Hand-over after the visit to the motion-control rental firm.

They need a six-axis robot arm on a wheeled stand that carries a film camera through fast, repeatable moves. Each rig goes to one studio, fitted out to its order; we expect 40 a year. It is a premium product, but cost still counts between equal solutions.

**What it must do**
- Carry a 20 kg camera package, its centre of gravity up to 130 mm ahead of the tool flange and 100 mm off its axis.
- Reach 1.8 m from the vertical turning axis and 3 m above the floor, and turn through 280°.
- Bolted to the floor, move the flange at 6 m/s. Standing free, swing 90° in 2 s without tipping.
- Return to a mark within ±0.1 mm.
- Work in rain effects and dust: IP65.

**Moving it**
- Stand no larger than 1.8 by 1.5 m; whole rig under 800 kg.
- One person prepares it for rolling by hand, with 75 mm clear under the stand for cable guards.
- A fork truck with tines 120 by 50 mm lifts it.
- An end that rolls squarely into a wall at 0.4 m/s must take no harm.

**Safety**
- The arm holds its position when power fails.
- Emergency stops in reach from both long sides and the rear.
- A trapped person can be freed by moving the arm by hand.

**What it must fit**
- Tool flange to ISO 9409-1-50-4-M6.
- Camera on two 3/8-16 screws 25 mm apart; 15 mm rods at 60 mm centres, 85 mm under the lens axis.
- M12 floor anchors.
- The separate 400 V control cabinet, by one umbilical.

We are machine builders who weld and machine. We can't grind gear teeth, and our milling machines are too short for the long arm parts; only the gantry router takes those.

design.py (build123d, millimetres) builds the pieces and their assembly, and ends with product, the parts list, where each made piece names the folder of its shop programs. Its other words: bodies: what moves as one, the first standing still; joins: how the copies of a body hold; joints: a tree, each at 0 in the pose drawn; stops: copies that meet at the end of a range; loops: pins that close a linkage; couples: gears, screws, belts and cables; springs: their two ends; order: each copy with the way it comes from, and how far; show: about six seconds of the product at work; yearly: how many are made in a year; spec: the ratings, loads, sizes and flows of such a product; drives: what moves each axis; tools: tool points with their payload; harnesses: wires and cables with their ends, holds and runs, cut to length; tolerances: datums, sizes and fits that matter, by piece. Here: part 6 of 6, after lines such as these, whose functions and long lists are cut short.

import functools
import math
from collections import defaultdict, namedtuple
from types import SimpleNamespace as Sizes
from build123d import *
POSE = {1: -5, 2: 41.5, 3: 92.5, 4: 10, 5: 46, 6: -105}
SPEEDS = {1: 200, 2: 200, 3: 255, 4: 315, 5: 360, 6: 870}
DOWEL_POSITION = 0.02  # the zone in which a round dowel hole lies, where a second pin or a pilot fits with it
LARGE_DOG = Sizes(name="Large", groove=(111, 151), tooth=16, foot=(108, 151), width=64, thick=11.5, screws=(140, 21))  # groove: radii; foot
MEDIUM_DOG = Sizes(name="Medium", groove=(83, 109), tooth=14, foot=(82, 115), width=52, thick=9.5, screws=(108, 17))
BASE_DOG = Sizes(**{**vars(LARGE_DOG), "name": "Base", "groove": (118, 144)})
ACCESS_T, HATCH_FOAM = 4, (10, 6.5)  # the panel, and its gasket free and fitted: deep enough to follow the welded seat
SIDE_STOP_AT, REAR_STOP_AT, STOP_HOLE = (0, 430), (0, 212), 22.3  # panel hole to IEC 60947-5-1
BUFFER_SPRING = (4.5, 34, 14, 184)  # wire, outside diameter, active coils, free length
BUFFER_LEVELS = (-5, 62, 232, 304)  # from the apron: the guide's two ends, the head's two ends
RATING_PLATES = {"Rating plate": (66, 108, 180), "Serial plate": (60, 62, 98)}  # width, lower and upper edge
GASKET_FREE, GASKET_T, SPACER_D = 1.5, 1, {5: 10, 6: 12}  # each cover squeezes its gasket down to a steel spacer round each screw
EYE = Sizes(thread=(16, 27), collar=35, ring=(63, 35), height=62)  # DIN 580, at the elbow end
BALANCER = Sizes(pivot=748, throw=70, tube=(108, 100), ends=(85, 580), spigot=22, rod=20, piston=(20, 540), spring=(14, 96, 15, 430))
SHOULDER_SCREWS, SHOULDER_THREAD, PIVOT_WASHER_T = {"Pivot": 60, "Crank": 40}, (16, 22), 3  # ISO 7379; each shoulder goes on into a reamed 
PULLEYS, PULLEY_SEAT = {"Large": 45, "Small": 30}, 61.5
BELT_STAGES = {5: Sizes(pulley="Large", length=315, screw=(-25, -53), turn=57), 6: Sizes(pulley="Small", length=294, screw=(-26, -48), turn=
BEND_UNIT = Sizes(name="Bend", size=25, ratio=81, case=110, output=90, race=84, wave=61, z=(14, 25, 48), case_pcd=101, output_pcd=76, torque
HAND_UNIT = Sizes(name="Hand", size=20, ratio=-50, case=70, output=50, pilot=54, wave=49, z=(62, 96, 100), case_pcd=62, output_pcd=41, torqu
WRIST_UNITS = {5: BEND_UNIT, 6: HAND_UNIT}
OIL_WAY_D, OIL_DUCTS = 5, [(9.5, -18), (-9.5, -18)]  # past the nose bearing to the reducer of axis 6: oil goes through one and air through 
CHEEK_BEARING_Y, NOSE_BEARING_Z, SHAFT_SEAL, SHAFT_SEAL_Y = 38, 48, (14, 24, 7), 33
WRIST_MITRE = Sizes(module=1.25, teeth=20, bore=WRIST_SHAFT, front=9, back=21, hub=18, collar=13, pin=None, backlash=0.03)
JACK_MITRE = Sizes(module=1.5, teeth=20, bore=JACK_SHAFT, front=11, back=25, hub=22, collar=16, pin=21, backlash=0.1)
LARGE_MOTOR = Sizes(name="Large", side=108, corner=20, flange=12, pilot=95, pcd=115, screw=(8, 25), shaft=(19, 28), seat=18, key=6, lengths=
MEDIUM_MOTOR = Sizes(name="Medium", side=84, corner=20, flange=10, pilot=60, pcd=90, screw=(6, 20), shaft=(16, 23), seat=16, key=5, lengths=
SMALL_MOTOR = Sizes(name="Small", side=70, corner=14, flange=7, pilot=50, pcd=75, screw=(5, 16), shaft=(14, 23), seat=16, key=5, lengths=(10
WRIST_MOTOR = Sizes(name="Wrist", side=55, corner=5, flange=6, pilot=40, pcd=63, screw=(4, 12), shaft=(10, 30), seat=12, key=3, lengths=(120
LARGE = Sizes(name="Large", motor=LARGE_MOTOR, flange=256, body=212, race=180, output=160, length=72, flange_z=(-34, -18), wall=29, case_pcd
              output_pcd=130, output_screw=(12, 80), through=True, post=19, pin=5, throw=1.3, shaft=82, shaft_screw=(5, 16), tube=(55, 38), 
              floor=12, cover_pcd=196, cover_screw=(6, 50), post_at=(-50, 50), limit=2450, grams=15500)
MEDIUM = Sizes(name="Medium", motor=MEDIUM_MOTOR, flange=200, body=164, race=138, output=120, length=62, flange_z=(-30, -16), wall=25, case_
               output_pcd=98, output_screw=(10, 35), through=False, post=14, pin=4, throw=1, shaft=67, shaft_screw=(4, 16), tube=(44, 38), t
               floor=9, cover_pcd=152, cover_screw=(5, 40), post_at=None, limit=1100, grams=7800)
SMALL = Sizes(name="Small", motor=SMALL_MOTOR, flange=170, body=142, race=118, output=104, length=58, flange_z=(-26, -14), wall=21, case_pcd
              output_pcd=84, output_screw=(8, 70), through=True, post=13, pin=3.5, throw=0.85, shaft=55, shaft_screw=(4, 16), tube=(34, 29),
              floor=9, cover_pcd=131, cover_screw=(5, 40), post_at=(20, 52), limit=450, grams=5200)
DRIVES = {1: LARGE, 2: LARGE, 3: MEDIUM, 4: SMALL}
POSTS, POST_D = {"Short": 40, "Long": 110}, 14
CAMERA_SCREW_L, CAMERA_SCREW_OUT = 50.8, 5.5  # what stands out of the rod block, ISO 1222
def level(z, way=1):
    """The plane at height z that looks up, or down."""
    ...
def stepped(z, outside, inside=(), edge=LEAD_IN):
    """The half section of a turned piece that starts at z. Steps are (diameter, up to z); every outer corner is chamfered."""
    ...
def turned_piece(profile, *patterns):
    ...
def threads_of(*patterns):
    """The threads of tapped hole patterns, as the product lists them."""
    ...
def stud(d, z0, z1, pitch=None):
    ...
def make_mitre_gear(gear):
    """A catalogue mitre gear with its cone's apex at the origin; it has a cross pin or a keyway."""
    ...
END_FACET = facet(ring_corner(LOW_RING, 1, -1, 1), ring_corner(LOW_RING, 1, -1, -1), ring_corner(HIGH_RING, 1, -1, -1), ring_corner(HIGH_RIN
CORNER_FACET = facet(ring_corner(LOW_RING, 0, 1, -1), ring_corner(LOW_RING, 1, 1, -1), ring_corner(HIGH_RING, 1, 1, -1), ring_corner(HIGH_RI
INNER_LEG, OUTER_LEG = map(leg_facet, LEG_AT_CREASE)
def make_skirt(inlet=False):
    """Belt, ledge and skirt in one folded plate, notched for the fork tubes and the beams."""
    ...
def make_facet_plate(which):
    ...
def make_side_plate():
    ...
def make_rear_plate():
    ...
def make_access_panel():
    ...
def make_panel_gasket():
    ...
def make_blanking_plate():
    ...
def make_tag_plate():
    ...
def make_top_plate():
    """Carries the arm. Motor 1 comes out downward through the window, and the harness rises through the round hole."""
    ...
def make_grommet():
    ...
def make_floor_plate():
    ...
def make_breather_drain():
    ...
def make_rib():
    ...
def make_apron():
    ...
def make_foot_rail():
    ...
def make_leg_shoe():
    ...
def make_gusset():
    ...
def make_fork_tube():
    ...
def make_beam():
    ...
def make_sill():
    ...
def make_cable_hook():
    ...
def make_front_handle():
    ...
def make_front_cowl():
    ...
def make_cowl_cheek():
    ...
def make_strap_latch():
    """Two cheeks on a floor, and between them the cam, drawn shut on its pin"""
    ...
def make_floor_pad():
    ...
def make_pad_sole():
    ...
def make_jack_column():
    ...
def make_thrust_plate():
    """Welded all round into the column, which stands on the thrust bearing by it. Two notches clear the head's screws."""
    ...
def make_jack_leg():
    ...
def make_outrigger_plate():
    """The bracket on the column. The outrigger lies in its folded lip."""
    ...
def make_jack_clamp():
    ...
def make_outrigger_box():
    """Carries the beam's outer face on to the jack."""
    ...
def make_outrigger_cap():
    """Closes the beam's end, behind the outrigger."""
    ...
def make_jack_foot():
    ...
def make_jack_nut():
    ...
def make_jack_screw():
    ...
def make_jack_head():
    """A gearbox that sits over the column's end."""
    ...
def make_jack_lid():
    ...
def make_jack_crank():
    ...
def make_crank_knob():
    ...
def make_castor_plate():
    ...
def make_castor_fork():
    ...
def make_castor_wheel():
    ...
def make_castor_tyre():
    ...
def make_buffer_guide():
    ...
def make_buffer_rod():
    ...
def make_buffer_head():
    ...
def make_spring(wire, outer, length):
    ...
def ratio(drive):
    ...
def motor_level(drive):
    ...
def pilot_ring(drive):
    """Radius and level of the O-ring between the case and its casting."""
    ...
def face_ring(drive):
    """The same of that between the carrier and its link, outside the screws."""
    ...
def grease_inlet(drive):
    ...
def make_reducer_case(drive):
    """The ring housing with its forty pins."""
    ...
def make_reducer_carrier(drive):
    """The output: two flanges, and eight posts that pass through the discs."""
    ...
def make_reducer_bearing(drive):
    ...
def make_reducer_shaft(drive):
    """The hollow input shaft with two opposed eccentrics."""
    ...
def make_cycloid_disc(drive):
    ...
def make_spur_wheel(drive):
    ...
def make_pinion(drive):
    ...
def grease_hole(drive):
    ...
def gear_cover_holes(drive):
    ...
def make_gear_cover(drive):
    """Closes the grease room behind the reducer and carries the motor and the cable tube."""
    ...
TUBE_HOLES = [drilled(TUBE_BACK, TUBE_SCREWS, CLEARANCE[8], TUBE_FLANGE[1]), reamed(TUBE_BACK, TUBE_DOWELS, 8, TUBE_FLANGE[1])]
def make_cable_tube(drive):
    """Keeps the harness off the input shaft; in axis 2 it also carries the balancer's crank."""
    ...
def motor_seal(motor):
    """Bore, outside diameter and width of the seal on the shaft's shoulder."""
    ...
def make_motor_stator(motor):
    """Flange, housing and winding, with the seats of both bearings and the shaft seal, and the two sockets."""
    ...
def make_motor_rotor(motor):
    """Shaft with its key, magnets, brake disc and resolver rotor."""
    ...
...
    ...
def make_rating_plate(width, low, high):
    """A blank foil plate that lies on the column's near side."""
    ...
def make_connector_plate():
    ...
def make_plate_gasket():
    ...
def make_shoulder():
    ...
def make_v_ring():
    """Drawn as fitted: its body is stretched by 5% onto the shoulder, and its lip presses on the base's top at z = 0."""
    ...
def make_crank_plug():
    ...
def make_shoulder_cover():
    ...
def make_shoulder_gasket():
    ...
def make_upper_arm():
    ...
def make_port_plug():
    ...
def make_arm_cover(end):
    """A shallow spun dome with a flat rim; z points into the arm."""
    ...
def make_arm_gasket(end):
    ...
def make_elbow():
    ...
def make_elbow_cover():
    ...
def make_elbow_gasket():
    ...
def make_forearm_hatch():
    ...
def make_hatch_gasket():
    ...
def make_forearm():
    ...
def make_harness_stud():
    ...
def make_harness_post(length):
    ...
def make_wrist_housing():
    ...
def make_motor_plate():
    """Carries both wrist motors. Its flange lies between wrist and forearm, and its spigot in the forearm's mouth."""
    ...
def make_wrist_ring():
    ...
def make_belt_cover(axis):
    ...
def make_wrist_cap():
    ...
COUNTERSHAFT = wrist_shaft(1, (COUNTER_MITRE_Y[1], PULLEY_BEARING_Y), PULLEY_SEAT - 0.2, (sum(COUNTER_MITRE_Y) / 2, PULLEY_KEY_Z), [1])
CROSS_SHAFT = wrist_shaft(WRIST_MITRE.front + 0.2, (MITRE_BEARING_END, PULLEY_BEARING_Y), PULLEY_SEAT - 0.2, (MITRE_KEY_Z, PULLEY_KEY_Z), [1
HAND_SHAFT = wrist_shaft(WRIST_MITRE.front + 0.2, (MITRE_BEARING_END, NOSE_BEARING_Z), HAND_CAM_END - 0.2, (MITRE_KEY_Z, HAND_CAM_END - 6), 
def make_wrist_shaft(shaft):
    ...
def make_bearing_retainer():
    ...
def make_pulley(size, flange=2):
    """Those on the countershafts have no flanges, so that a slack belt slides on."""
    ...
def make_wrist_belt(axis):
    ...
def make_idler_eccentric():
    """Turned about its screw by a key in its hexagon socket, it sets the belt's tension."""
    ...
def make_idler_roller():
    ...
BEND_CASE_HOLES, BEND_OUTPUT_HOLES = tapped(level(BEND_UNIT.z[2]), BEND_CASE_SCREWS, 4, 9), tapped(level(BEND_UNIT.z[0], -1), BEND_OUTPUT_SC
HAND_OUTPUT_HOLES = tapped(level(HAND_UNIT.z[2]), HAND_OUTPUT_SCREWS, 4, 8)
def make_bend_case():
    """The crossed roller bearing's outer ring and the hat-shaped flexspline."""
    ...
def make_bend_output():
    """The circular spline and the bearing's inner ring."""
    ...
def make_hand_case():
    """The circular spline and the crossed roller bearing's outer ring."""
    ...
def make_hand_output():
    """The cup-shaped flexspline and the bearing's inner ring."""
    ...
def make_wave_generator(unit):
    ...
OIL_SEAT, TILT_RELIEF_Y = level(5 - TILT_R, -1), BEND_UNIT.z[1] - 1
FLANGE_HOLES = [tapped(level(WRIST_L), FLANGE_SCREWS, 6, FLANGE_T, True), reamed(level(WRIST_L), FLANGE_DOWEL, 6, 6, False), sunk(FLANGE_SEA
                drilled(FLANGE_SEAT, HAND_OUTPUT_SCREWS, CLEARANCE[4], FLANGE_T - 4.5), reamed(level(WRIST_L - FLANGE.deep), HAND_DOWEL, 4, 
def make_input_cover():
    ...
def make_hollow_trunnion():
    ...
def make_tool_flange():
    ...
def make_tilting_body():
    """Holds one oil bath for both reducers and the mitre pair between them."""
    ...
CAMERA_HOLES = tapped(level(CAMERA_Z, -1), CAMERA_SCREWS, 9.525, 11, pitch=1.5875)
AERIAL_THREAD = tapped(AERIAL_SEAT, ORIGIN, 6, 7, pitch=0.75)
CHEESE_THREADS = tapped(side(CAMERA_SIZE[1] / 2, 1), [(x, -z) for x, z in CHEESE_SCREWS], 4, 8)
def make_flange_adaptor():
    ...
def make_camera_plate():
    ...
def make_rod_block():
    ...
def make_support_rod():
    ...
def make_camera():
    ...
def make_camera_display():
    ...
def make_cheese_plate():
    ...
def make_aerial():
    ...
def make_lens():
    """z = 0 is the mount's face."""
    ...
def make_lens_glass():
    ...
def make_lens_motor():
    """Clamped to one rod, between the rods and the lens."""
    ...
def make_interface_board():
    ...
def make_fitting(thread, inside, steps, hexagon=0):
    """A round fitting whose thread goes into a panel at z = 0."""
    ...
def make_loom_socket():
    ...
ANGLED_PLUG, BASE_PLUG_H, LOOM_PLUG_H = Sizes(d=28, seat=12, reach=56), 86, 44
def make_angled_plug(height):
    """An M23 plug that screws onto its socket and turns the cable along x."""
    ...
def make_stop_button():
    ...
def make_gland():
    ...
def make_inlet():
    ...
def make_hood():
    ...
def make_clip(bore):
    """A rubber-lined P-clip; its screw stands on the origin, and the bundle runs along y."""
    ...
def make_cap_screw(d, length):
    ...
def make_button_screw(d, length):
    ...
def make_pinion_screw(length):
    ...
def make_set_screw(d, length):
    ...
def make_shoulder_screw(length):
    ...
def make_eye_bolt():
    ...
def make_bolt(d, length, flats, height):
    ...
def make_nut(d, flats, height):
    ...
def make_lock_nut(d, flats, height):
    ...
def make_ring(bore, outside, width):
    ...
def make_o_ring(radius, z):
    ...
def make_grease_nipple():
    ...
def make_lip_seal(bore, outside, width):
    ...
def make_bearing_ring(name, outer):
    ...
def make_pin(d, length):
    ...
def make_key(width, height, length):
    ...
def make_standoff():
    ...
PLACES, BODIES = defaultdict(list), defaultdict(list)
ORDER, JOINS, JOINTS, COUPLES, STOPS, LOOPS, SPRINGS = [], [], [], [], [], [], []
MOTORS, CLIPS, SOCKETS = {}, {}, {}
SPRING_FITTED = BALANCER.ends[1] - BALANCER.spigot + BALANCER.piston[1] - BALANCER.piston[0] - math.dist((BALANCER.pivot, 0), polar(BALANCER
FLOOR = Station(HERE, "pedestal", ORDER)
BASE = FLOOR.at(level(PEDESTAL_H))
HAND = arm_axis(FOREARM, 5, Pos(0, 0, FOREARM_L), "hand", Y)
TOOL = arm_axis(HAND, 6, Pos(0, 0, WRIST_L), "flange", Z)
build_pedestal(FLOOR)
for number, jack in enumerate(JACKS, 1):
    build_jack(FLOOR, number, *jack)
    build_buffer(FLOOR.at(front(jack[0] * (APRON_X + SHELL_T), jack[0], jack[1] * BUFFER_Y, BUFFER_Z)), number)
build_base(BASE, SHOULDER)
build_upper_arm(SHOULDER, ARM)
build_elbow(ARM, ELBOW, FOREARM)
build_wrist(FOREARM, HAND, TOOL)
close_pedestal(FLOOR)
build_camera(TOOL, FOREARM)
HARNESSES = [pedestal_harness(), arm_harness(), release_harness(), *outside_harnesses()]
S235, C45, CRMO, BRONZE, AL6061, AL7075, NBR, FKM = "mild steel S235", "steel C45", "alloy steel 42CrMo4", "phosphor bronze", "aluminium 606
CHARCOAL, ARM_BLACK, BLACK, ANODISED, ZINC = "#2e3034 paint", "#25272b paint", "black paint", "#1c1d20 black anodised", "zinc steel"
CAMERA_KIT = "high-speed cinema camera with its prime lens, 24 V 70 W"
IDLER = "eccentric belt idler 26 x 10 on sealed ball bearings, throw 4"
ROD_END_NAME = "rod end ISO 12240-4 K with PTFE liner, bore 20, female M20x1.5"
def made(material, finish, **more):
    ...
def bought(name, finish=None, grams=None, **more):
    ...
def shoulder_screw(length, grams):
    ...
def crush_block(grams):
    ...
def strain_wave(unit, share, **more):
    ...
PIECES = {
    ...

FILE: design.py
    "Rod end": bought(ROD_END_NAME, ZINC, 300, threads=threads_of(ROD_END_THREAD)),
    "Rod end ball": bought(ROD_END_NAME, "steel", 85),
    "Pivot screw": shoulder_screw(SHOULDER_SCREWS["Pivot"], 250),
    "Crank screw": shoulder_screw(SHOULDER_SCREWS["Crank"], 200),
    "Lifting eye": bought("lifting eye bolt DIN 580 M16, 700 kg", ZINC, 280, threads=stud(EYE.thread[0], 0, -EYE.thread[1])),
    "Base stop dog": made(CRMO, ZINC),
    "Large stop dog": made(C45, ZINC),
    "Medium stop dog": made(C45, ZINC),
    "Strike plate": made(CRMO, "blackened steel"),
    "Crush block of axis 1": crush_block(32),
    "Crush block of axis 2": crush_block(32),
    "Crush block of axis 3": crush_block(9),
    "Short harness post": made(AL6061, "aluminium", threads=stud(8, 0, -11)),
    "Long harness post": made(AL6061, "aluminium", threads=stud(8, 0, -11)),
    "Harness stud": made(AL6061, ANODISED, threads=stud(12, 0, -16)),
    "Cable clip 4": bought("rubber-lined P-clip DIN 3016, 4 mm", BLACK, 9),
    "Cable clip 8": bought("rubber-lined P-clip DIN 3016, 8 mm", BLACK, 9),
    "Cable clip 10": bought("rubber-lined P-clip DIN 3016, 10 mm", BLACK, 9),
    "Cable clip 16": bought("rubber-lined P-clip DIN 3016, 16 mm", BLACK, 9),
    "Cable clip 18": bought("rubber-lined P-clip DIN 3016, 18 mm", BLACK, 9),
    "Cable clip 19": bought("rubber-lined P-clip DIN 3016, 19 mm", BLACK, 9),
    "Wrist housing": made(AL6061, "aluminium"),
    "Tilting body": made(AL6061, "aluminium"),
    "Wrist cap": made(AL6061, "aluminium"),
    "Wrist motor plate": made(AL6061, "aluminium"),
    "Wrist O-ring": bought("O-ring 133 x 2, NBR, laid in an oblong groove", "black rubber", 1.6, material=NBR),
    "Left belt cover": made(AL6061, "aluminium"),
    "Right belt cover": made(AL6061, "aluminium"),
    "Input cover": made(AL7075, "aluminium"),
    "Hollow trunnion": made(AL7075, "aluminium"),
    "Countershaft": made(CRMO, "steel"),
    "Cross shaft": made(CRMO, "steel"),
    "Hand shaft": made(CRMO, "steel"),
    "Bearing retainer": made(S235, ZINC),
    "Wrist mitre gear": bought("case-hardened and ground mitre gear, module 1.25, 20 teeth, bore 10 with keyway, 4 Nm", "steel", 19),
    "Large pulley": bought("flanged timing pulley 3GT, 45 teeth, for a 9 mm belt, bore 10 with keyway", "aluminium", 39, material=AL6061),
    "Plain pulley": bought("timing pulley 3GT without flanges, 45 teeth, for a 9 mm belt, bore 10 with keyway", "aluminium", 38, material=AL6061),
    "Small pulley": bought("flanged timing pulley 3GT, 30 teeth, for a 9 mm belt, bore 10 with keyway", "aluminium", 16, material=AL6061),
    "Belt of axis 5": bought(f"timing belt {BELT_STAGES[5].length}-3GT-9", "black rubber", 8, material="rubber CR"),
    "Belt of axis 6": bought(f"timing belt {BELT_STAGES[6].length}-3GT-9", "black rubber", 7, material="rubber CR"),
    "Idler eccentric": bought(IDLER, "steel", 9),
    "Idler roller": bought(IDLER, "steel", 14),
    "Bend reducer case": strain_wave(BEND_UNIT, 0.52, threads=threads_of(BEND_CASE_HOLES)),
    "Bend reducer output": strain_wave(BEND_UNIT, 0.4, threads=threads_of(BEND_OUTPUT_HOLES)),
    "Bend wave generator": strain_wave(BEND_UNIT, 0.08),
    "Hand reducer case": strain_wave(HAND_UNIT, 0.54),
    "Hand reducer output": strain_wave(HAND_UNIT, 0.34, threads=threads_of(HAND_OUTPUT_HOLES)),
    "Hand wave generator": strain_wave(HAND_UNIT, 0.12),
    "Shaft seal": bought("radial shaft seal 14 x 24 x 7, FKM", "brown rubber", 4, material=FKM),
    "Tool flange": made(CRMO, "steel"),
    "Bearing 6011 inner ring": bought("sealed ball bearing 6011-2RS, 55 x 90 x 18", "steel", 120),
    "Bearing 6011 outer ring": bought("sealed ball bearing 6011-2RS, 55 x 90 x 18", "steel", 270),
    "Bearing 61814 inner ring": bought("sealed ball bearing 61814-2RS, 70 x 90 x 10", "steel", 45),
    "Bearing 61814 outer ring": bought("sealed ball bearing 61814-2RS, 70 x 90 x 10", "steel", 90),
    "Bearing 6200 inner ring": bought("sealed ball bearing 6200-2RS, 10 x 30 x 9", "steel", 9),
    "Bearing 6200 outer ring": bought("sealed ball bearing 6200-2RS, 10 x 30 x 9", "steel", 23),
    "Bearing 6900 inner ring": bought("BEARING 6900"),
    "Bearing 6900 outer ring": bought("BEARING 6900"),
    "Flange adaptor": made(AL6061, ANODISED),
    "Camera plate": made(AL6061, ANODISED),
    "Rod block": made(AL6061, ANODISED),
    "Support rod": made(AL6061, ANODISED),
    "Cheese plate": made(AL6061, "aluminium"),
    "Camera": bought(CAMERA_KIT, "#2c2e32 paint", 2400, threads=threads_of(CAMERA_HOLES, CHEESE_THREADS, AERIAL_THREAD)),
    "Camera display": bought(CAMERA_KIT, "#dfe3ea plastic", 14),
    "Camera aerial": bought("angled wireless LAN aerial with an M6x0.75 stud", "nickel", 18, threads=stud(6, 0, -5, AERIAL_THREAD.pitch)),
    "Lens": bought(CAMERA_KIT, BLACK, 1100),
    "Lens glass": bought(CAMERA_KIT, "clear", 90, material="glass"),
    "Lens motor": bought("focus motor with 15 mm rod clamp, 24 V 15 W", BLACK, 240),
    "Camera screw": bought("socket cap screw 3/8-16 UNC x 2", "steel", 36, threads=stud(9.525, 0, -CAMERA_SCREW_L, 1.5875)),
    "Bolt M10x25": bought("ISO4017 M10x25"),
    "Lock nut M10": bought("ISO7040 M10"),
    "Lock nut M12": bought("ISO7040 M12"),
    "Nut M20": bought("ISO4035 M20x1.5", ZINC),
    "Spacer M5": bought("ISO7089 M5"),
    "Spacer M6": bought("shim washer DIN 988 6 x 12 x 1", "steel", 0.7),
    "Earth lock washer": bought("serrated lock washer DIN 6798 A 6.4", ZINC, 0.4),
    "Washer M12": bought("ISO7089 M12"),
    "Washer M20": bought("hardened washer ISO 7092 M20, 21 x 34 x 3", "steel", 13),
    "Large washer M4": bought("large washer ISO 7093 M4", "steel", 0.8),
    "Pinion washer": bought("countersunk shaft end washer GN 184, 25 x 5.3 x 3.5", "blackened steel", 12),
    "Pinion screw, thread lock": bought("ISO10642 M5x12", "blackened steel"),
    "Clinch nut M4": bought("CLINCH M4"),
    "Button screw M3x6": bought("ISO7380 M3x6"),
    "Button screw M4x10": bought("ISO7380 M4x10", ZINC),
    "Button screw M5x10": bought("ISO7380 M5x10"),
    "Button screw M5x12": bought("ISO7380 M5x12"),
    "Button screw M5x20": bought("ISO7380 M5x20"),
    "Button screw M6x20": bought("ISO7380 M6x20", ZINC),
    "Button screw M8x20": bought("ISO7380 M8x20", ZINC),
    "Key 3x3x8": bought("parallel key DIN 6885 A 3x3x8", "steel", 0.5),
    "Pin 4x10": bought("ISO2338 4x10"),
    "Pin 6x28": bought("ISO2338 6x28"),
    "Pin 8x16": bought("ISO2338 8x16"),
    "Pin 8x20": bought("ISO2338 8x20"),
    "Pin 12x30": bought("ISO2338 12x30"),
    "Screw M3x10": bought("ISO4762 M3x10", "blackened steel"),
    "Screw M3x40": bought("ISO4762 M3x40", "blackened steel"),
    "Screw M4x8": bought("ISO4762 M4x8", "blackened steel"),
    "Screw M4x10": bought("ISO4762 M4x10", "blackened steel"),
    "Screw M4x12": bought("ISO4762 M4x12", "blackened steel"),
    "Screw M4x16": bought("ISO4762 M4x16", "blackened steel"),
    "Screw M4x20": bought("ISO4762 M4x20", "blackened steel"),
    "Screw M5x16": bought("ISO4762 M5x16", "blackened steel"),
    "Screw M5x20": bought("ISO4762 M5x20", "blackened steel"),
    "Screw M5x40": bought("ISO4762 M5x40", "blackened steel"),
    "Screw M6x12": bought("ISO4762 M6x12", "blackened steel"),
    "Screw M6x16": bought("ISO4762 M6x16", "blackened steel"),
    "Screw M6x20": bought("ISO4762 M6x20", "blackened steel"),
    "Screw M6x25": bought("ISO4762 M6x25", "blackened steel"),
    "Screw M6x30": bought("ISO4762 M6x30", "blackened steel"),
    "Screw M6x35": bought("ISO4762 M6x35", "blackened steel"),
    "Screw M6x50": bought("ISO4762 M6x50", "blackened steel"),
    "Screw M8x16": bought("ISO4762 M8x16", "blackened steel"),
    "Screw M8x20": bought("ISO4762 M8x20", "blackened steel"),
    "Screw M8x25": bought("ISO4762 M8x25", "blackened steel"),
    "Screw M8x30": bought("ISO4762 M8x30", "blackened steel"),
    "Screw M8x60": bought("ISO4762 M8x60", "blackened steel"),
    "Screw M8x70": bought("ISO4762 M8x70", "blackened steel"),
    "Screw M10x35": bought("ISO4762 M10x35", "blackened steel"),
    "Screw M10x90": bought("ISO4762 M10x90", ZINC),
    "Screw M12x80": bought("ISO4762 M12x80", "blackened steel"),
    "Screw M16x60": bought("ISO4762 M16x60", "blackened steel"),
    "Set screw M6x8": bought("ISO4026 M6x8"),
    "Spring pin 4x20": bought("spring pin ISO 8752 4 x 20", "blackened steel", 1.3),
    "Spring pin 6x10": bought("spring pin ISO 8752 6 x 10", "blackened steel", 1.4),
    "Spring pin 8x20": bought("spring pin ISO 8752 8 x 20", "blackened steel", 5.1),
}
for piece_name, entry in PIECES.items():
    if "bought" not in entry:
        entry["folder"] = piece_name.lower().replace(" ", "_")


def copies(name, piece):
    return [place * piece for place in PLACES[name]]


def drive_of(axis):
    """Torque at the joint: the motor's, times ratio and efficiency; the controller holds the peak to what the gearing bears."""
    motor = MOTORS[axis]
    if axis in DRIVES:
        gain, limits = 0.88 * ratio(DRIVES[axis]), [DRIVES[axis].limit] * 2
    else:
        unit = WRIST_UNITS[axis]
        gain, limits = 0.62 * abs(unit.ratio) * PULLEYS[BELT_STAGES[axis].pulley] / PULLEYS["Large"], (unit.torque[0], unit.limit)
    rated, peak = (round(min(torque * gain, limit)) for torque, limit in zip(motor.kind.torque, limits))
    return {"joint": f"axis {axis}", "by": [motor.stator, motor.rotor], "rated": rated, "peak": peak, "speed": SPEEDS[axis], "brake": True, **({"with": "axis 5"} if axis == 6 else {})}


def dowel_positions(patterns, d):
    """The drawing's call-outs for a piece's reamed holes of one size."""
    return {"features": [{"at": holes.plane.from_local_coords((u, v, -holes.depth / 2)), "d": d, "size": "H7", "position": DOWEL_POSITION}
                         for holes in patterns if holes.kind == "ream" and holes.d == d for u, v in holes.spots]}


def shot(seconds, *angles):
    return {"move": {f"axis {axis}": angle - POSE[axis] for axis, angle in enumerate(angles, 1)}, "seconds": seconds}


if __name__ == "__main__":
    assembly = Compound(children=[
        *copies("Floor plate", make_floor_plate()),  # Floor plate
        *copies("Rib", make_rib()),  # Rib
        *copies("Top plate", make_top_plate()),  # Top plate
        *copies("Near skirt", make_skirt()),  # Near skirt
        *copies("Far skirt", make_skirt(inlet=True)),  # Far skirt
        *copies("Apron", make_apron()),  # Apron
        *copies("Fork tube", make_fork_tube()),  # Fork tube
        *copies("Jack beam", make_beam()),  # Jack beam
        *copies("Side plate", make_side_plate()),  # Side plate
        *copies("Rear plate", make_rear_plate()),  # Rear plate
        *copies("Front plate", make_facet_plate(END_FACET)),  # Front plate
        *copies("Corner plate", make_facet_plate(CORNER_FACET)),  # Corner plate
        *copies("Inner leg plate", make_facet_plate(INNER_LEG)),  # Inner leg plate
        *copies("Outer leg plate", make_facet_plate(OUTER_LEG)),  # Outer leg plate
        *copies("Foot rail", make_foot_rail()),  # Foot rail
        *copies("Leg shoe", make_leg_shoe()),  # Leg shoe
        *copies("Gusset", make_gusset()),  # Gusset
        *copies("Sill", make_sill()),  # Sill
        *copies("Cable hook", make_cable_hook()),  # Cable hook
        *copies("Front handle", make_front_handle()),  # Front handle
        *copies("Front cowl", make_front_cowl()),  # Front cowl
        *copies("Cowl cheek", make_cowl_cheek()),  # Cowl cheek
        *copies("Access panel", make_access_panel()),  # Access panel
        *copies("Panel gasket", make_panel_gasket()),  # Panel gasket
        *copies("Panel spacer", make_ring(6.4, SPACER_D[6], HATCH_FOAM[1])),  # Panel spacer
        *copies("Blanking plate", make_blanking_plate()),  # Blanking plate
        *copies("Tag plate", make_tag_plate()),  # Tag plate
        *copies("Floor pad", make_floor_pad()),  # Floor pad
        *copies("Pad sole", make_pad_sole()),  # Pad sole
        *copies("Breather drain", make_breather_drain()),  # Breather drain
        *copies("Strap latch", make_strap_latch()),  # Strap latch
        *copies("Stop button", make_stop_button()),  # Stop button
        *copies("Stop collar", make_ring(STOP_HOLE, 64, 2)),  # Stop collar
        *copies("Panel nut M22", make_nut(22, 27, 6)),  # Panel nut M22
        *copies("Cable gland", make_gland()),  # Cable gland
        *copies("Panel nut M25", make_nut(25, 30, 6)),  # Panel nut M25
        *copies("Umbilical inlet", make_inlet()),  # Umbilical inlet
        *copies("Umbilical hood", make_hood()),  # Umbilical hood
        *copies("Jack column", make_jack_column()),  # Jack column
        *copies("Thrust plate", make_thrust_plate()),  # Thrust plate
        *copies("Jack leg", make_jack_leg()),  # Jack leg
        *copies("Jack foot", make_jack_foot()),  # Jack foot
        *copies("Outrigger plate", make_outrigger_plate()),  # Outrigger plate
        *copies("Outrigger box", make_outrigger_box()),  # Outrigger box
        *copies("Outrigger cap", make_outrigger_cap()),  # Outrigger cap
        *copies("Jack clamp", make_jack_clamp()),  # Jack clamp
        *copies("Jack lid", make_jack_lid()),  # Jack lid
        *copies("Jack crank", make_jack_crank()),  # Jack crank
        *copies("Jack head", make_jack_head()),  # Jack head
        *copies("Jack nut", make_jack_nut()),  # Jack nut
        *copies("Jack screw", make_jack_screw()),  # Jack screw
        *copies("Jack mitre gear", make_mitre_gear(JACK_MITRE)),  # Jack mitre gear
        *copies("Thrust bearing shaft washer", make_ring(12, 26, 5.98)),  # Thrust bearing shaft washer
        *copies("Thrust bearing housing washer", make_ring(12.2, 26, 3)),  # Thrust bearing housing washer
        *copies("Stop washer", make_ring(9, 28, 3)),  # Stop washer
        *copies("Crank knob", make_crank_knob()),  # Crank knob
        *copies("Castor plate", make_castor_plate()),  # Castor plate
        *copies("Castor fork", make_castor_fork()),  # Castor fork
        *copies("Castor wheel", make_castor_wheel()),  # Castor wheel
        *copies("Castor tyre", make_castor_tyre()),  # Castor tyre
        *copies("Buffer guide", make_buffer_guide()),  # Buffer guide
        *copies("Buffer rod", make_buffer_rod()),  # Buffer rod
        *copies("Buffer spring", make_spring(*BUFFER_SPRING[:2], BUFFER_LEVELS[2] - BUFFER_LEVELS[1])),  # Buffer spring
        *copies("Buffer head", make_buffer_head()),  # Buffer head
        *copies("Base", make_base()),  # Base
        *copies("Shoulder", make_shoulder()),  # Shoulder
        *copies("Shoulder cover", make_shoulder_cover()),  # Shoulder cover
        *copies("Elbow", make_elbow()),  # Elbow
        *copies("Elbow cover", make_elbow_cover()),  # Elbow cover
        *copies("Upper arm", make_upper_arm()),  # Upper arm
        *copies("Forearm", make_forearm()),  # Forearm
        *copies("Lower round cover", make_arm_cover(0)),  # Lower round cover
        *copies("Lower round gasket", make_arm_gasket(0)),  # Lower round gasket
        *copies("Upper round cover", make_arm_cover(1)),  # Upper round cover
        *copies("Upper round gasket", make_arm_gasket(1)),  # Upper round gasket
        *copies("Shoulder gasket", make_shoulder_gasket()),  # Shoulder gasket
        *copies("Elbow gasket", make_elbow_gasket()),  # Elbow gasket
        *copies("Plate gasket", make_plate_gasket()),  # Plate gasket
        *copies("Forearm hatch", make_forearm_hatch()),  # Forearm hatch
        *copies("Hatch gasket", make_hatch_gasket()),  # Hatch gasket
        *copies("Connector plate", make_connector_plate()),  # Connector plate
        *copies("Rating plate", make_rating_plate(*RATING_PLATES["Rating plate"])),  # Rating plate
        *copies("Serial plate", make_rating_plate(*RATING_PLATES["Serial plate"])),  # Serial plate
        *copies("V-ring seal", make_v_ring()),  # V-ring seal
        *copies("Port plug", make_port_plug()),  # Port plug
        *copies("Crank plug", make_crank_plug()),  # Crank plug
        *copies("Camera line socket", make_fitting(20, 16, [(24, ANGLED_PLUG.seat), (23, 24)], 25)),  # Camera line socket
        *copies("Loom socket", make_loom_socket()),  # Loom socket
        *copies("Air coupling", make_fitting(12, 6, [(16, 62), (20, 96)], 19)),  # Air coupling
        *copies("Air silencer", make_fitting(12, 6, [(18, 40)], 19)),  # Air silencer
        *copies("Release button", make_fitting(16, 24, [(24, 34), (18, 52)])),  # Release button
        *copies("Brake selector", make_fitting(16, 24, [(22, 8), (20, 34)])),  # Brake selector
        *copies("Base plug", make_angled_plug(BASE_PLUG_H)),  # Base plug
        *copies("Loom plug", make_angled_plug(LOOM_PLUG_H)),  # Loom plug
        *copies("Interface board", make_interface_board()),  # Interface board
        *copies("Grommet", make_grommet()),  # Grommet
        *copies("Standoff", make_standoff()),  # Standoff
        *copies("Large reducer case", make_reducer_case(LARGE)),  # Large reducer case
        *copies("Large reducer carrier", make_reducer_carrier(LARGE)),  # Large reducer carrier
        *copies("Large reducer shaft", make_reducer_shaft(LARGE)),  # Large reducer shaft
        *copies("Large reducer disc", make_cycloid_disc(LARGE)),  # Large reducer disc
        *copies("Large reducer bearing", make_reducer_bearing(LARGE)),  # Large reducer bearing
        *copies("Large reducer seal", make_lip_seal(LARGE.output, LARGE.race, 7)),  # Large reducer seal
        *copies("Large reducer tube seal", make_lip_seal(LARGE.tube[0], *LARGE.tube_seal)),  # Large reducer tube seal
        *copies("Large reducer pilot O-ring", make_o_ring(*pilot_ring(LARGE))),  # Large reducer pilot O-ring
        *copies("Large reducer face O-ring", make_o_ring(*face_ring(LARGE))),  # Large reducer face O-ring
        *copies("Large spur wheel", make_spur_wheel(LARGE)),  # Large spur wheel
        *copies("Large pinion", make_pinion(LARGE)),  # Large pinion
        *copies("Large gear cover", make_gear_cover(LARGE)),  # Large gear cover
        *copies("Large cable tube", make_cable_tube(LARGE)),  # Large cable tube
        *copies("Medium reducer case", make_reducer_case(MEDIUM)),  # Medium reducer case
        *copies("Medium reducer carrier", make_reducer_carrier(MEDIUM)),  # Medium reducer carrier
        *copies("Medium reducer shaft", make_reducer_shaft(MEDIUM)),  # Medium reducer shaft
        *copies("Medium reducer disc", make_cycloid_disc(MEDIUM)),  # Medium reducer disc
        *copies("Medium reducer bearing", make_reducer_bearing(MEDIUM)),  # Medium reducer bearing
        *copies("Medium reducer seal", make_lip_seal(MEDIUM.output, MEDIUM.race, 7)),  # Medium reducer seal
        *copies("Medium reducer tube seal", make_lip_seal(MEDIUM.tube[0], *MEDIUM.tube_seal)),  # Medium reducer tube seal
        *copies("Medium reducer pilot O-ring", make_o_ring(*pilot_ring(MEDIUM))),  # Medium reducer pilot O-ring
        *copies("Medium reducer face O-ring", make_o_ring(*face_ring(MEDIUM))),  # Medium reducer face O-ring
        *copies("Medium spur wheel", make_spur_wheel(MEDIUM)),  # Medium spur wheel
        *copies("Medium pinion", make_pinion(MEDIUM)),  # Medium pinion
        *copies("Medium gear cover", make_gear_cover(MEDIUM)),  # Medium gear cover
        *copies("Medium cable tube", make_cable_tube(MEDIUM)),  # Medium cable tube
        *copies("Small reducer case", make_reducer_case(SMALL)),  # Small reducer case
        *copies("Small reducer carrier", make_reducer_carrier(SMALL)),  # Small reducer carrier
        *copies("Small reducer shaft", make_reducer_shaft(SMALL)),  # Small reducer shaft
        *copies("Small reducer disc", make_cycloid_disc(SMALL)),  # Small reducer disc
        *copies("Small reducer bearing", make_reducer_bearing(SMALL)),  # Small reducer bearing
        *copies("Small reducer seal", make_lip_seal(SMALL.output, SMALL.race, 7)),  # Small reducer seal
        *copies("Small reducer tube seal", make_lip_seal(SMALL.tube[0], *SMALL.tube_seal)),  # Small reducer tube seal
        *copies("Small reducer pilot O-ring", make_o_ring(*pilot_ring(SMALL))),  # Small reducer pilot O-ring
        *copies("Small reducer face O-ring", make_o_ring(*face_ring(SMALL))),  # Small reducer face O-ring
        *copies("Small spur wheel", make_spur_wheel(SMALL)),  # Small spur wheel
        *copies("Small pinion", make_pinion(SMALL)),  # Small pinion
        *copies("Small gear cover", make_gear_cover(SMALL)),  # Small gear cover
        *copies("Small cable tube", make_cable_tube(SMALL)),  # Small cable tube
        *copies("Large motor stator", make_motor_stator(LARGE_MOTOR)),  # Large motor stator
        *copies("Large motor rotor", make_motor_rotor(LARGE_MOTOR)),  # Large motor rotor
        *copies("Large motor brake", make_motor_brake(LARGE_MOTOR)),  # Large motor brake
        *copies("Large motor resolver", make_motor_resolver(LARGE_MOTOR)),  # Large motor resolver
        *copies("Large motor bearing", make_motor_bearing(LARGE_MOTOR)),  # Large motor bearing
        *copies("Large motor seal", make_lip_seal(*motor_seal(LARGE_MOTOR))),  # Large motor seal
        *copies("Medium motor stator", make_motor_stator(MEDIUM_MOTOR)),  # Medium motor stator
        *copies("Medium motor rotor", make_motor_rotor(MEDIUM_MOTOR)),  # Medium motor rotor
        *copies("Medium motor brake", make_motor_brake(MEDIUM_MOTOR)),  # Medium motor brake
        *copies("Medium motor resolver", make_motor_resolver(MEDIUM_MOTOR)),  # Medium motor resolver
        *copies("Medium motor bearing", make_motor_bearing(MEDIUM_MOTOR)),  # Medium motor bearing
        *copies("Medium motor seal", make_lip_seal(*motor_seal(MEDIUM_MOTOR))),  # Medium motor seal
        *copies("Small motor stator", make_motor_stator(SMALL_MOTOR)),  # Small motor stator
        *copies("Small motor rotor", make_motor_rotor(SMALL_MOTOR)),  # Small motor rotor
        *copies("Small motor brake", make_motor_brake(SMALL_MOTOR)),  # Small motor brake
        *copies("Small motor resolver", make_motor_resolver(SMALL_MOTOR)),  # Small motor resolver
        *copies("Small motor bearing", make_motor_bearing(SMALL_MOTOR)),  # Small motor bearing
        *copies("Small motor seal", make_lip_seal(*motor_seal(SMALL_MOTOR))),  # Small motor seal
        *copies("Wrist motor stator", make_motor_stator(WRIST_MOTOR)),  # Wrist motor stator
        *copies("Wrist motor rotor", make_motor_rotor(WRIST_MOTOR)),  # Wrist motor rotor
        *copies("Wrist motor brake", make_motor_brake(WRIST_MOTOR)),  # Wrist motor brake
        *copies("Wrist motor resolver", make_motor_resolver(WRIST_MOTOR)),  # Wrist motor resolver
        *copies("Wrist motor bearing", make_motor_bearing(WRIST_MOTOR)),  # Wrist motor bearing
        *copies("Wrist motor seal", make_lip_seal(*motor_seal(WRIST_MOTOR))),  # Wrist motor seal
        *copies("Balancer tube", make_balancer_tube()),  # Balancer tube
        *copies("Balancer foot", make_balancer_foot()),  # Balancer foot
        *copies("Balancer gland", make_balancer_gland()),  # Balancer gland
        *copies("Balancer piston", make_balancer_piston()),  # Balancer piston
        *copies("Pull rod", make_pull_rod()),  # Pull rod
        *copies("Balancer crank", make_balancer_crank()),  # Balancer crank
        *copies("Balancer spring", make_spring(*BALANCER.spring[:2], SPRING_FITTED)),  # Balancer spring
        *copies("Grease plug", make_button_screw(8, 8)),  # Grease plug
        *copies("Grease nipple", make_grease_nipple()),  # Grease nipple
        *copies("Crank key", make_crank_key()),  # Crank key
        *copies("Circlip 54", make_circlip()),  # Circlip 54
        *copies("Rod bush", make_ring(20.06, 23, 25)),  # Rod bush
        *copies("Rod end", make_rod_end()),  # Rod end
        *copies("Rod end ball", make_rod_end_ball()),  # Rod end ball
        *copies("Pivot screw", make_shoulder_screw(SHOULDER_SCREWS["Pivot"])),  # Pivot screw
        *copies("Crank screw", make_shoulder_screw(SHOULDER_SCREWS["Crank"])),  # Crank screw
        *copies("Lifting eye", make_eye_bolt()),  # Lifting eye
        *copies("Base stop dog", make_stop_dog(BASE_DOG)),  # Base stop dog
        *copies("Large stop dog", make_stop_dog(LARGE_DOG)),  # Large stop dog
        *copies("Medium stop dog", make_stop_dog(MEDIUM_DOG)),  # Medium stop dog
        *copies("Strike plate", make_strike_plate()),  # Strike plate
        *copies("Crush block of axis 1", make_long_crush_block()),  # Crush block of axis 1
        *copies("Crush block of axis 2", make_crush_block(2)),  # Crush block of axis 2
        *copies("Crush block of axis 3", make_crush_block(3)),  # Crush block of axis 3
        *copies("Short harness post", make_harness_post(POSTS["Short"])),  # Short harness post
        *copies("Long harness post", make_harness_post(POSTS["Long"])),  # Long harness post
        *copies("Harness stud", make_harness_stud()),  # Harness stud
        *copies("Cable clip 4", make_clip(4)),  # Cable clip 4
        *copies("Cable clip 8", make_clip(8)),  # Cable clip 8
        *copies("Cable clip 10", make_clip(10)),  # Cable clip 10
        *copies("Cable clip 16", make_clip(16)),  # Cable clip 16
        *copies("Cable clip 18", make_clip(18)),  # Cable clip 18
        *copies("Cable clip 19", make_clip(19)),  # Cable clip 19
        *copies("Wrist housing", make_wrist_housing()),  # Wrist housing
        *copies("Tilting body", make_tilting_body()),  # Tilting body
        *copies("Wrist cap", make_wrist_cap()),  # Wrist cap
        *copies("Wrist motor plate", make_motor_plate()),  # Wrist motor plate

        *copies("Wrist O-ring", make_wrist_ring()),  # Wrist O-ring
        *copies("Left belt cover", make_belt_cover(5)),  # Left belt cover
        *copies("Right belt cover", make_belt_cover(6)),  # Right belt cover
        *copies("Input cover", make_input_cover()),  # Input cover
        *copies("Hollow trunnion", make_hollow_trunnion()),  # Hollow trunnion
        *copies("Countershaft", make_wrist_shaft(COUNTERSHAFT)),  # Countershaft
        *copies("Cross shaft", make_wrist_shaft(CROSS_SHAFT)),  # Cross shaft
        *copies("Hand shaft", make_wrist_shaft(HAND_SHAFT)),  # Hand shaft
        *copies("Bearing retainer", make_bearing_retainer()),  # Bearing retainer
        *copies("Wrist mitre gear", make_mitre_gear(WRIST_MITRE)),  # Wrist mitre gear
        *copies("Large pulley", make_pulley("Large")),  # Large pulley
        *copies("Plain pulley", make_pulley("Large", flange=0)),  # Plain pulley
        *copies("Small pulley", make_pulley("Small")),  # Small pulley
        *copies("Belt of axis 5", make_wrist_belt(5)),  # Belt of axis 5
        *copies("Belt of axis 6", make_wrist_belt(6)),  # Belt of axis 6
        *copies("Idler eccentric", make_idler_eccentric()),  # Idler eccentric
        *copies("Idler roller", make_idler_roller()),  # Idler roller
        *copies("Bend reducer case", make_bend_case()),  # Bend reducer case
        *copies("Bend reducer output", make_bend_output()),  # Bend reducer output
        *copies("Bend wave generator", make_wave_generator(BEND_UNIT)),  # Bend wave generator
        *copies("Hand reducer case", make_hand_case()),  # Hand reducer case
        *copies("Hand reducer output", make_hand_output()),  # Hand reducer output
        *copies("Hand wave generator", make_wave_generator(HAND_UNIT)),  # Hand wave generator
        *copies("Shaft seal", make_lip_seal(*SHAFT_SEAL)),  # Shaft seal
        *copies("Tool flange", make_tool_flange()),  # Tool flange
        *copies("Bearing 6011 inner ring", make_bearing_ring("6011", outer=False)),  # Bearing 6011 inner ring
        *copies("Bearing 6011 outer ring", make_bearing_ring("6011", outer=True)),  # Bearing 6011 outer ring
        *copies("Bearing 61814 inner ring", make_bearing_ring("61814", outer=False)),  # Bearing 61814 inner ring
        *copies("Bearing 61814 outer ring", make_bearing_ring("61814", outer=True)),  # Bearing 61814 outer ring
        *copies("Bearing 6200 inner ring", make_bearing_ring("6200", outer=False)),  # Bearing 6200 inner ring
        *copies("Bearing 6200 outer ring", make_bearing_ring("6200", outer=True)),  # Bearing 6200 outer ring
        *copies("Bearing 6900 inner ring", make_bearing_ring("6900", outer=False)),  # Bearing 6900 inner ring
        *copies("Bearing 6900 outer ring", make_bearing_ring("6900", outer=True)),  # Bearing 6900 outer ring
        *copies("Flange adaptor", make_flange_adaptor()),  # Flange adaptor
        *copies("Camera plate", make_camera_plate()),  # Camera plate
        *copies("Rod block", make_rod_block()),  # Rod block
        *copies("Support rod", make_support_rod()),  # Support rod
        *copies("Cheese plate", make_cheese_plate()),  # Cheese plate
        *copies("Camera", make_camera()),  # Camera
        *copies("Camera display", make_camera_display()),  # Camera display
        *copies("Camera aerial", make_aerial()),  # Camera aerial
        *copies("Lens", make_lens()),  # Lens
        *copies("Lens glass", make_lens_glass()),  # Lens glass
        *copies("Lens motor", make_lens_motor()),  # Lens motor
        *copies("Camera screw", make_cap_screw(9.525, CAMERA_SCREW_L)),  # Camera screw
        *copies("Bolt M10x25", make_bolt(10, 25, 16, 6.4)),  # Bolt M10x25
        *copies("Lock nut M10", make_lock_nut(10, 16, 8.4)),  # Lock nut M10
        *copies("Lock nut M12", make_lock_nut(12, 18, 10.8)),  # Lock nut M12
        *copies("Nut M20", make_nut(20, 30, 10)),  # Nut M20
        *copies("Spacer M5", make_ring(5.3, SPACER_D[5], GASKET_T)),  # Spacer M5
        *copies("Spacer M6", make_ring(6.1, SPACER_D[6], GASKET_T)),  # Spacer M6
        *copies("Earth lock washer", make_ring(6.4, 11, 0.7)),  # Earth lock washer
        *copies("Washer M12", make_ring(13, 24, 2.5)),  # Washer M12
        *copies("Washer M20", make_ring(21, 34, PIVOT_WASHER_T)),  # Washer M20
        *copies("Large washer M4", make_ring(4.3, 12, 1)),  # Large washer M4
        *copies("Pinion washer", make_pinion_washer()),  # Pinion washer
        *copies("Pinion screw, thread lock", make_pinion_screw(12)),  # Pinion screw, thread lock
        *copies("Clinch nut M4", turned_piece(stepped(-0.9, [(5.4, 0), (7.9, 2)], [(4, 2)], 0))),  # Clinch nut M4
        *copies("Button screw M3x6", make_button_screw(3, 6)),  # Button screw M3x6
        *copies("Button screw M4x10", make_button_screw(4, 10)),  # Button screw M4x10
        *copies("Button screw M5x10", make_button_screw(5, 10)),  # Button screw M5x10
        *copies("Button screw M5x12", make_button_screw(5, 12)),  # Button screw M5x12
        *copies("Button screw M5x20", make_button_screw(5, 20)),  # Button screw M5x20
        *copies("Button screw M6x20", make_button_screw(6, 20)),  # Button screw M6x20
        *copies("Button screw M8x20", make_button_screw(8, 20)),  # Button screw M8x20
        *copies("Key 3x3x8", make_key(3, 3, 8)),  # Key 3x3x8
        *copies("Pin 4x10", make_pin(4, 10)),  # Pin 4x10
        *copies("Pin 6x28", make_pin(6, 28)),  # Pin 6x28
        *copies("Pin 8x16", make_pin(8, 16)),  # Pin 8x16
        *copies("Pin 8x20", make_pin(8, 20)),  # Pin 8x20
        *copies("Pin 12x30", make_pin(12, 30)),  # Pin 12x30
        *copies("Screw M3x10", make_cap_screw(3, 10)),  # Screw M3x10
        *copies("Screw M3x40", make_cap_screw(3, 40)),  # Screw M3x40
        *copies("Screw M4x8", make_cap_screw(4, 8)),  # Screw M4x8
        *copies("Screw M4x10", make_cap_screw(4, 10)),  # Screw M4x10
        *copies("Screw M4x12", make_cap_screw(4, 12)),  # Screw M4x12
        *copies("Screw M4x16", make_cap_screw(4, 16)),  # Screw M4x16
        *copies("Screw M4x20", make_cap_screw(4, 20)),  # Screw M4x20
        *copies("Screw M5x16", make_cap_screw(5, 16)),  # Screw M5x16
        *copies("Screw M5x20", make_cap_screw(5, 20)),  # Screw M5x20
        *copies("Screw M5x40", make_cap_screw(5, 40)),  # Screw M5x40
        *copies("Screw M6x12", make_cap_screw(6, 12)),  # Screw M6x12
        *copies("Screw M6x16", make_cap_screw(6, 16)),  # Screw M6x16
        *copies("Screw M6x20", make_cap_screw(6, 20)),  # Screw M6x20
        *copies("Screw M6x25", make_cap_screw(6, 25)),  # Screw M6x25
        *copies("Screw M6x30", make_cap_screw(6, 30)),  # Screw M6x30
        *copies("Screw M6x35", make_cap_screw(6, 35)),  # Screw M6x35
        *copies("Screw M6x50", make_cap_screw(6, 50)),  # Screw M6x50
        *copies("Screw M8x16", make_cap_screw(8, 16)),  # Screw M8x16
        *copies("Screw M8x20", make_cap_screw(8, 20)),  # Screw M8x20
        *copies("Screw M8x25", make_cap_screw(8, 25)),  # Screw M8x25
        *copies("Screw M8x30", make_cap_screw(8, 30)),  # Screw M8x30
        *copies("Screw M8x60", make_cap_screw(8, 60)),  # Screw M8x60
        *copies("Screw M8x70", make_cap_screw(8, 70)),  # Screw M8x70
        *copies("Screw M10x35", make_cap_screw(10, 35)),  # Screw M10x35
        *copies("Screw M10x90", make_cap_screw(10, 90)),  # Screw M10x90
        *copies("Screw M12x80", make_cap_screw(12, 80)),  # Screw M12x80
        *copies("Screw M16x60", make_cap_screw(16, 60)),  # Screw M16x60
        *copies("Set screw M6x8", make_set_screw(6, 8)),  # Set screw M6x8
        *copies("Spring pin 4x20", make_ring(2.4, 4, 20)),  # Spring pin 4x20
        *copies("Spring pin 6x10", make_ring(3.6, 6, 10)),  # Spring pin 6x10
        *copies("Spring pin 8x20", make_ring(4.8, 8, 20)),  # Spring pin 8x20
    ])

COVER_BACK = BASE.at(OUTPUT_FACE[1]).at(level(motor_level(LARGE), -1))
FLOWS = [{"of": "grease", "bar": 0.3, "in": COVER_BACK.point(*grease_inlet(LARGE)[0], -7), "out": COVER_BACK.point(*grease_hole(LARGE).spots[0], -9)},  # axes 2 to 4 are alike
         {"of": "oil", "bar": 0, "in": HAND.at(OIL_SEAT).point(0, 0, -10), "out": HAND.point(*OIL_DUCTS[0], HAND_UNIT.z[0] - 1)}]

product = {
    "name": "Six-axis cinema camera robot on a castor pedestal",
    "yearly": 40,
    "pieces": PIECES,
    "bodies": dict(BODIES),
    "joins": JOINS,  # every screw and plain nut is set with thread locker, and every pressed ring and cap with retaining compound
    "joints": JOINTS,
    "couples": COUPLES,
    "stops": STOPS,
    "loops": LOOPS,
    "springs": SPRINGS,
    "drives": [drive_of(axis) for axis in POSE],
    "tools": [{"on": "Tool flange-1", "at": TOOL.point(0, 0, 0), "payload_kg": 20}],
    "harnesses": HARNESSES,
    "tolerances": {"Large gear cover": dowel_positions(gear_cover_holes(LARGE), 8), "Large cable tube": dowel_positions(TUBE_HOLES, 8), "Tool flange": dowel_positions(FLANGE_HOLES, 4)},
    "order": ORDER,
    "show": [shot(1.5, -65, 75, 60, -35, 55, -30), shot(1.7, 45, 55, 45, 30, 80, -150), shot(1.4, 100, 10, 50, 0, 100, -190), shot(1.6, *POSE.values())],
    "spec": {"grams": 605000, "volts": 400, "ip": 65, "flows": FLOWS, "mates": [["Tool flange-1", "PCD 50"]]},
}
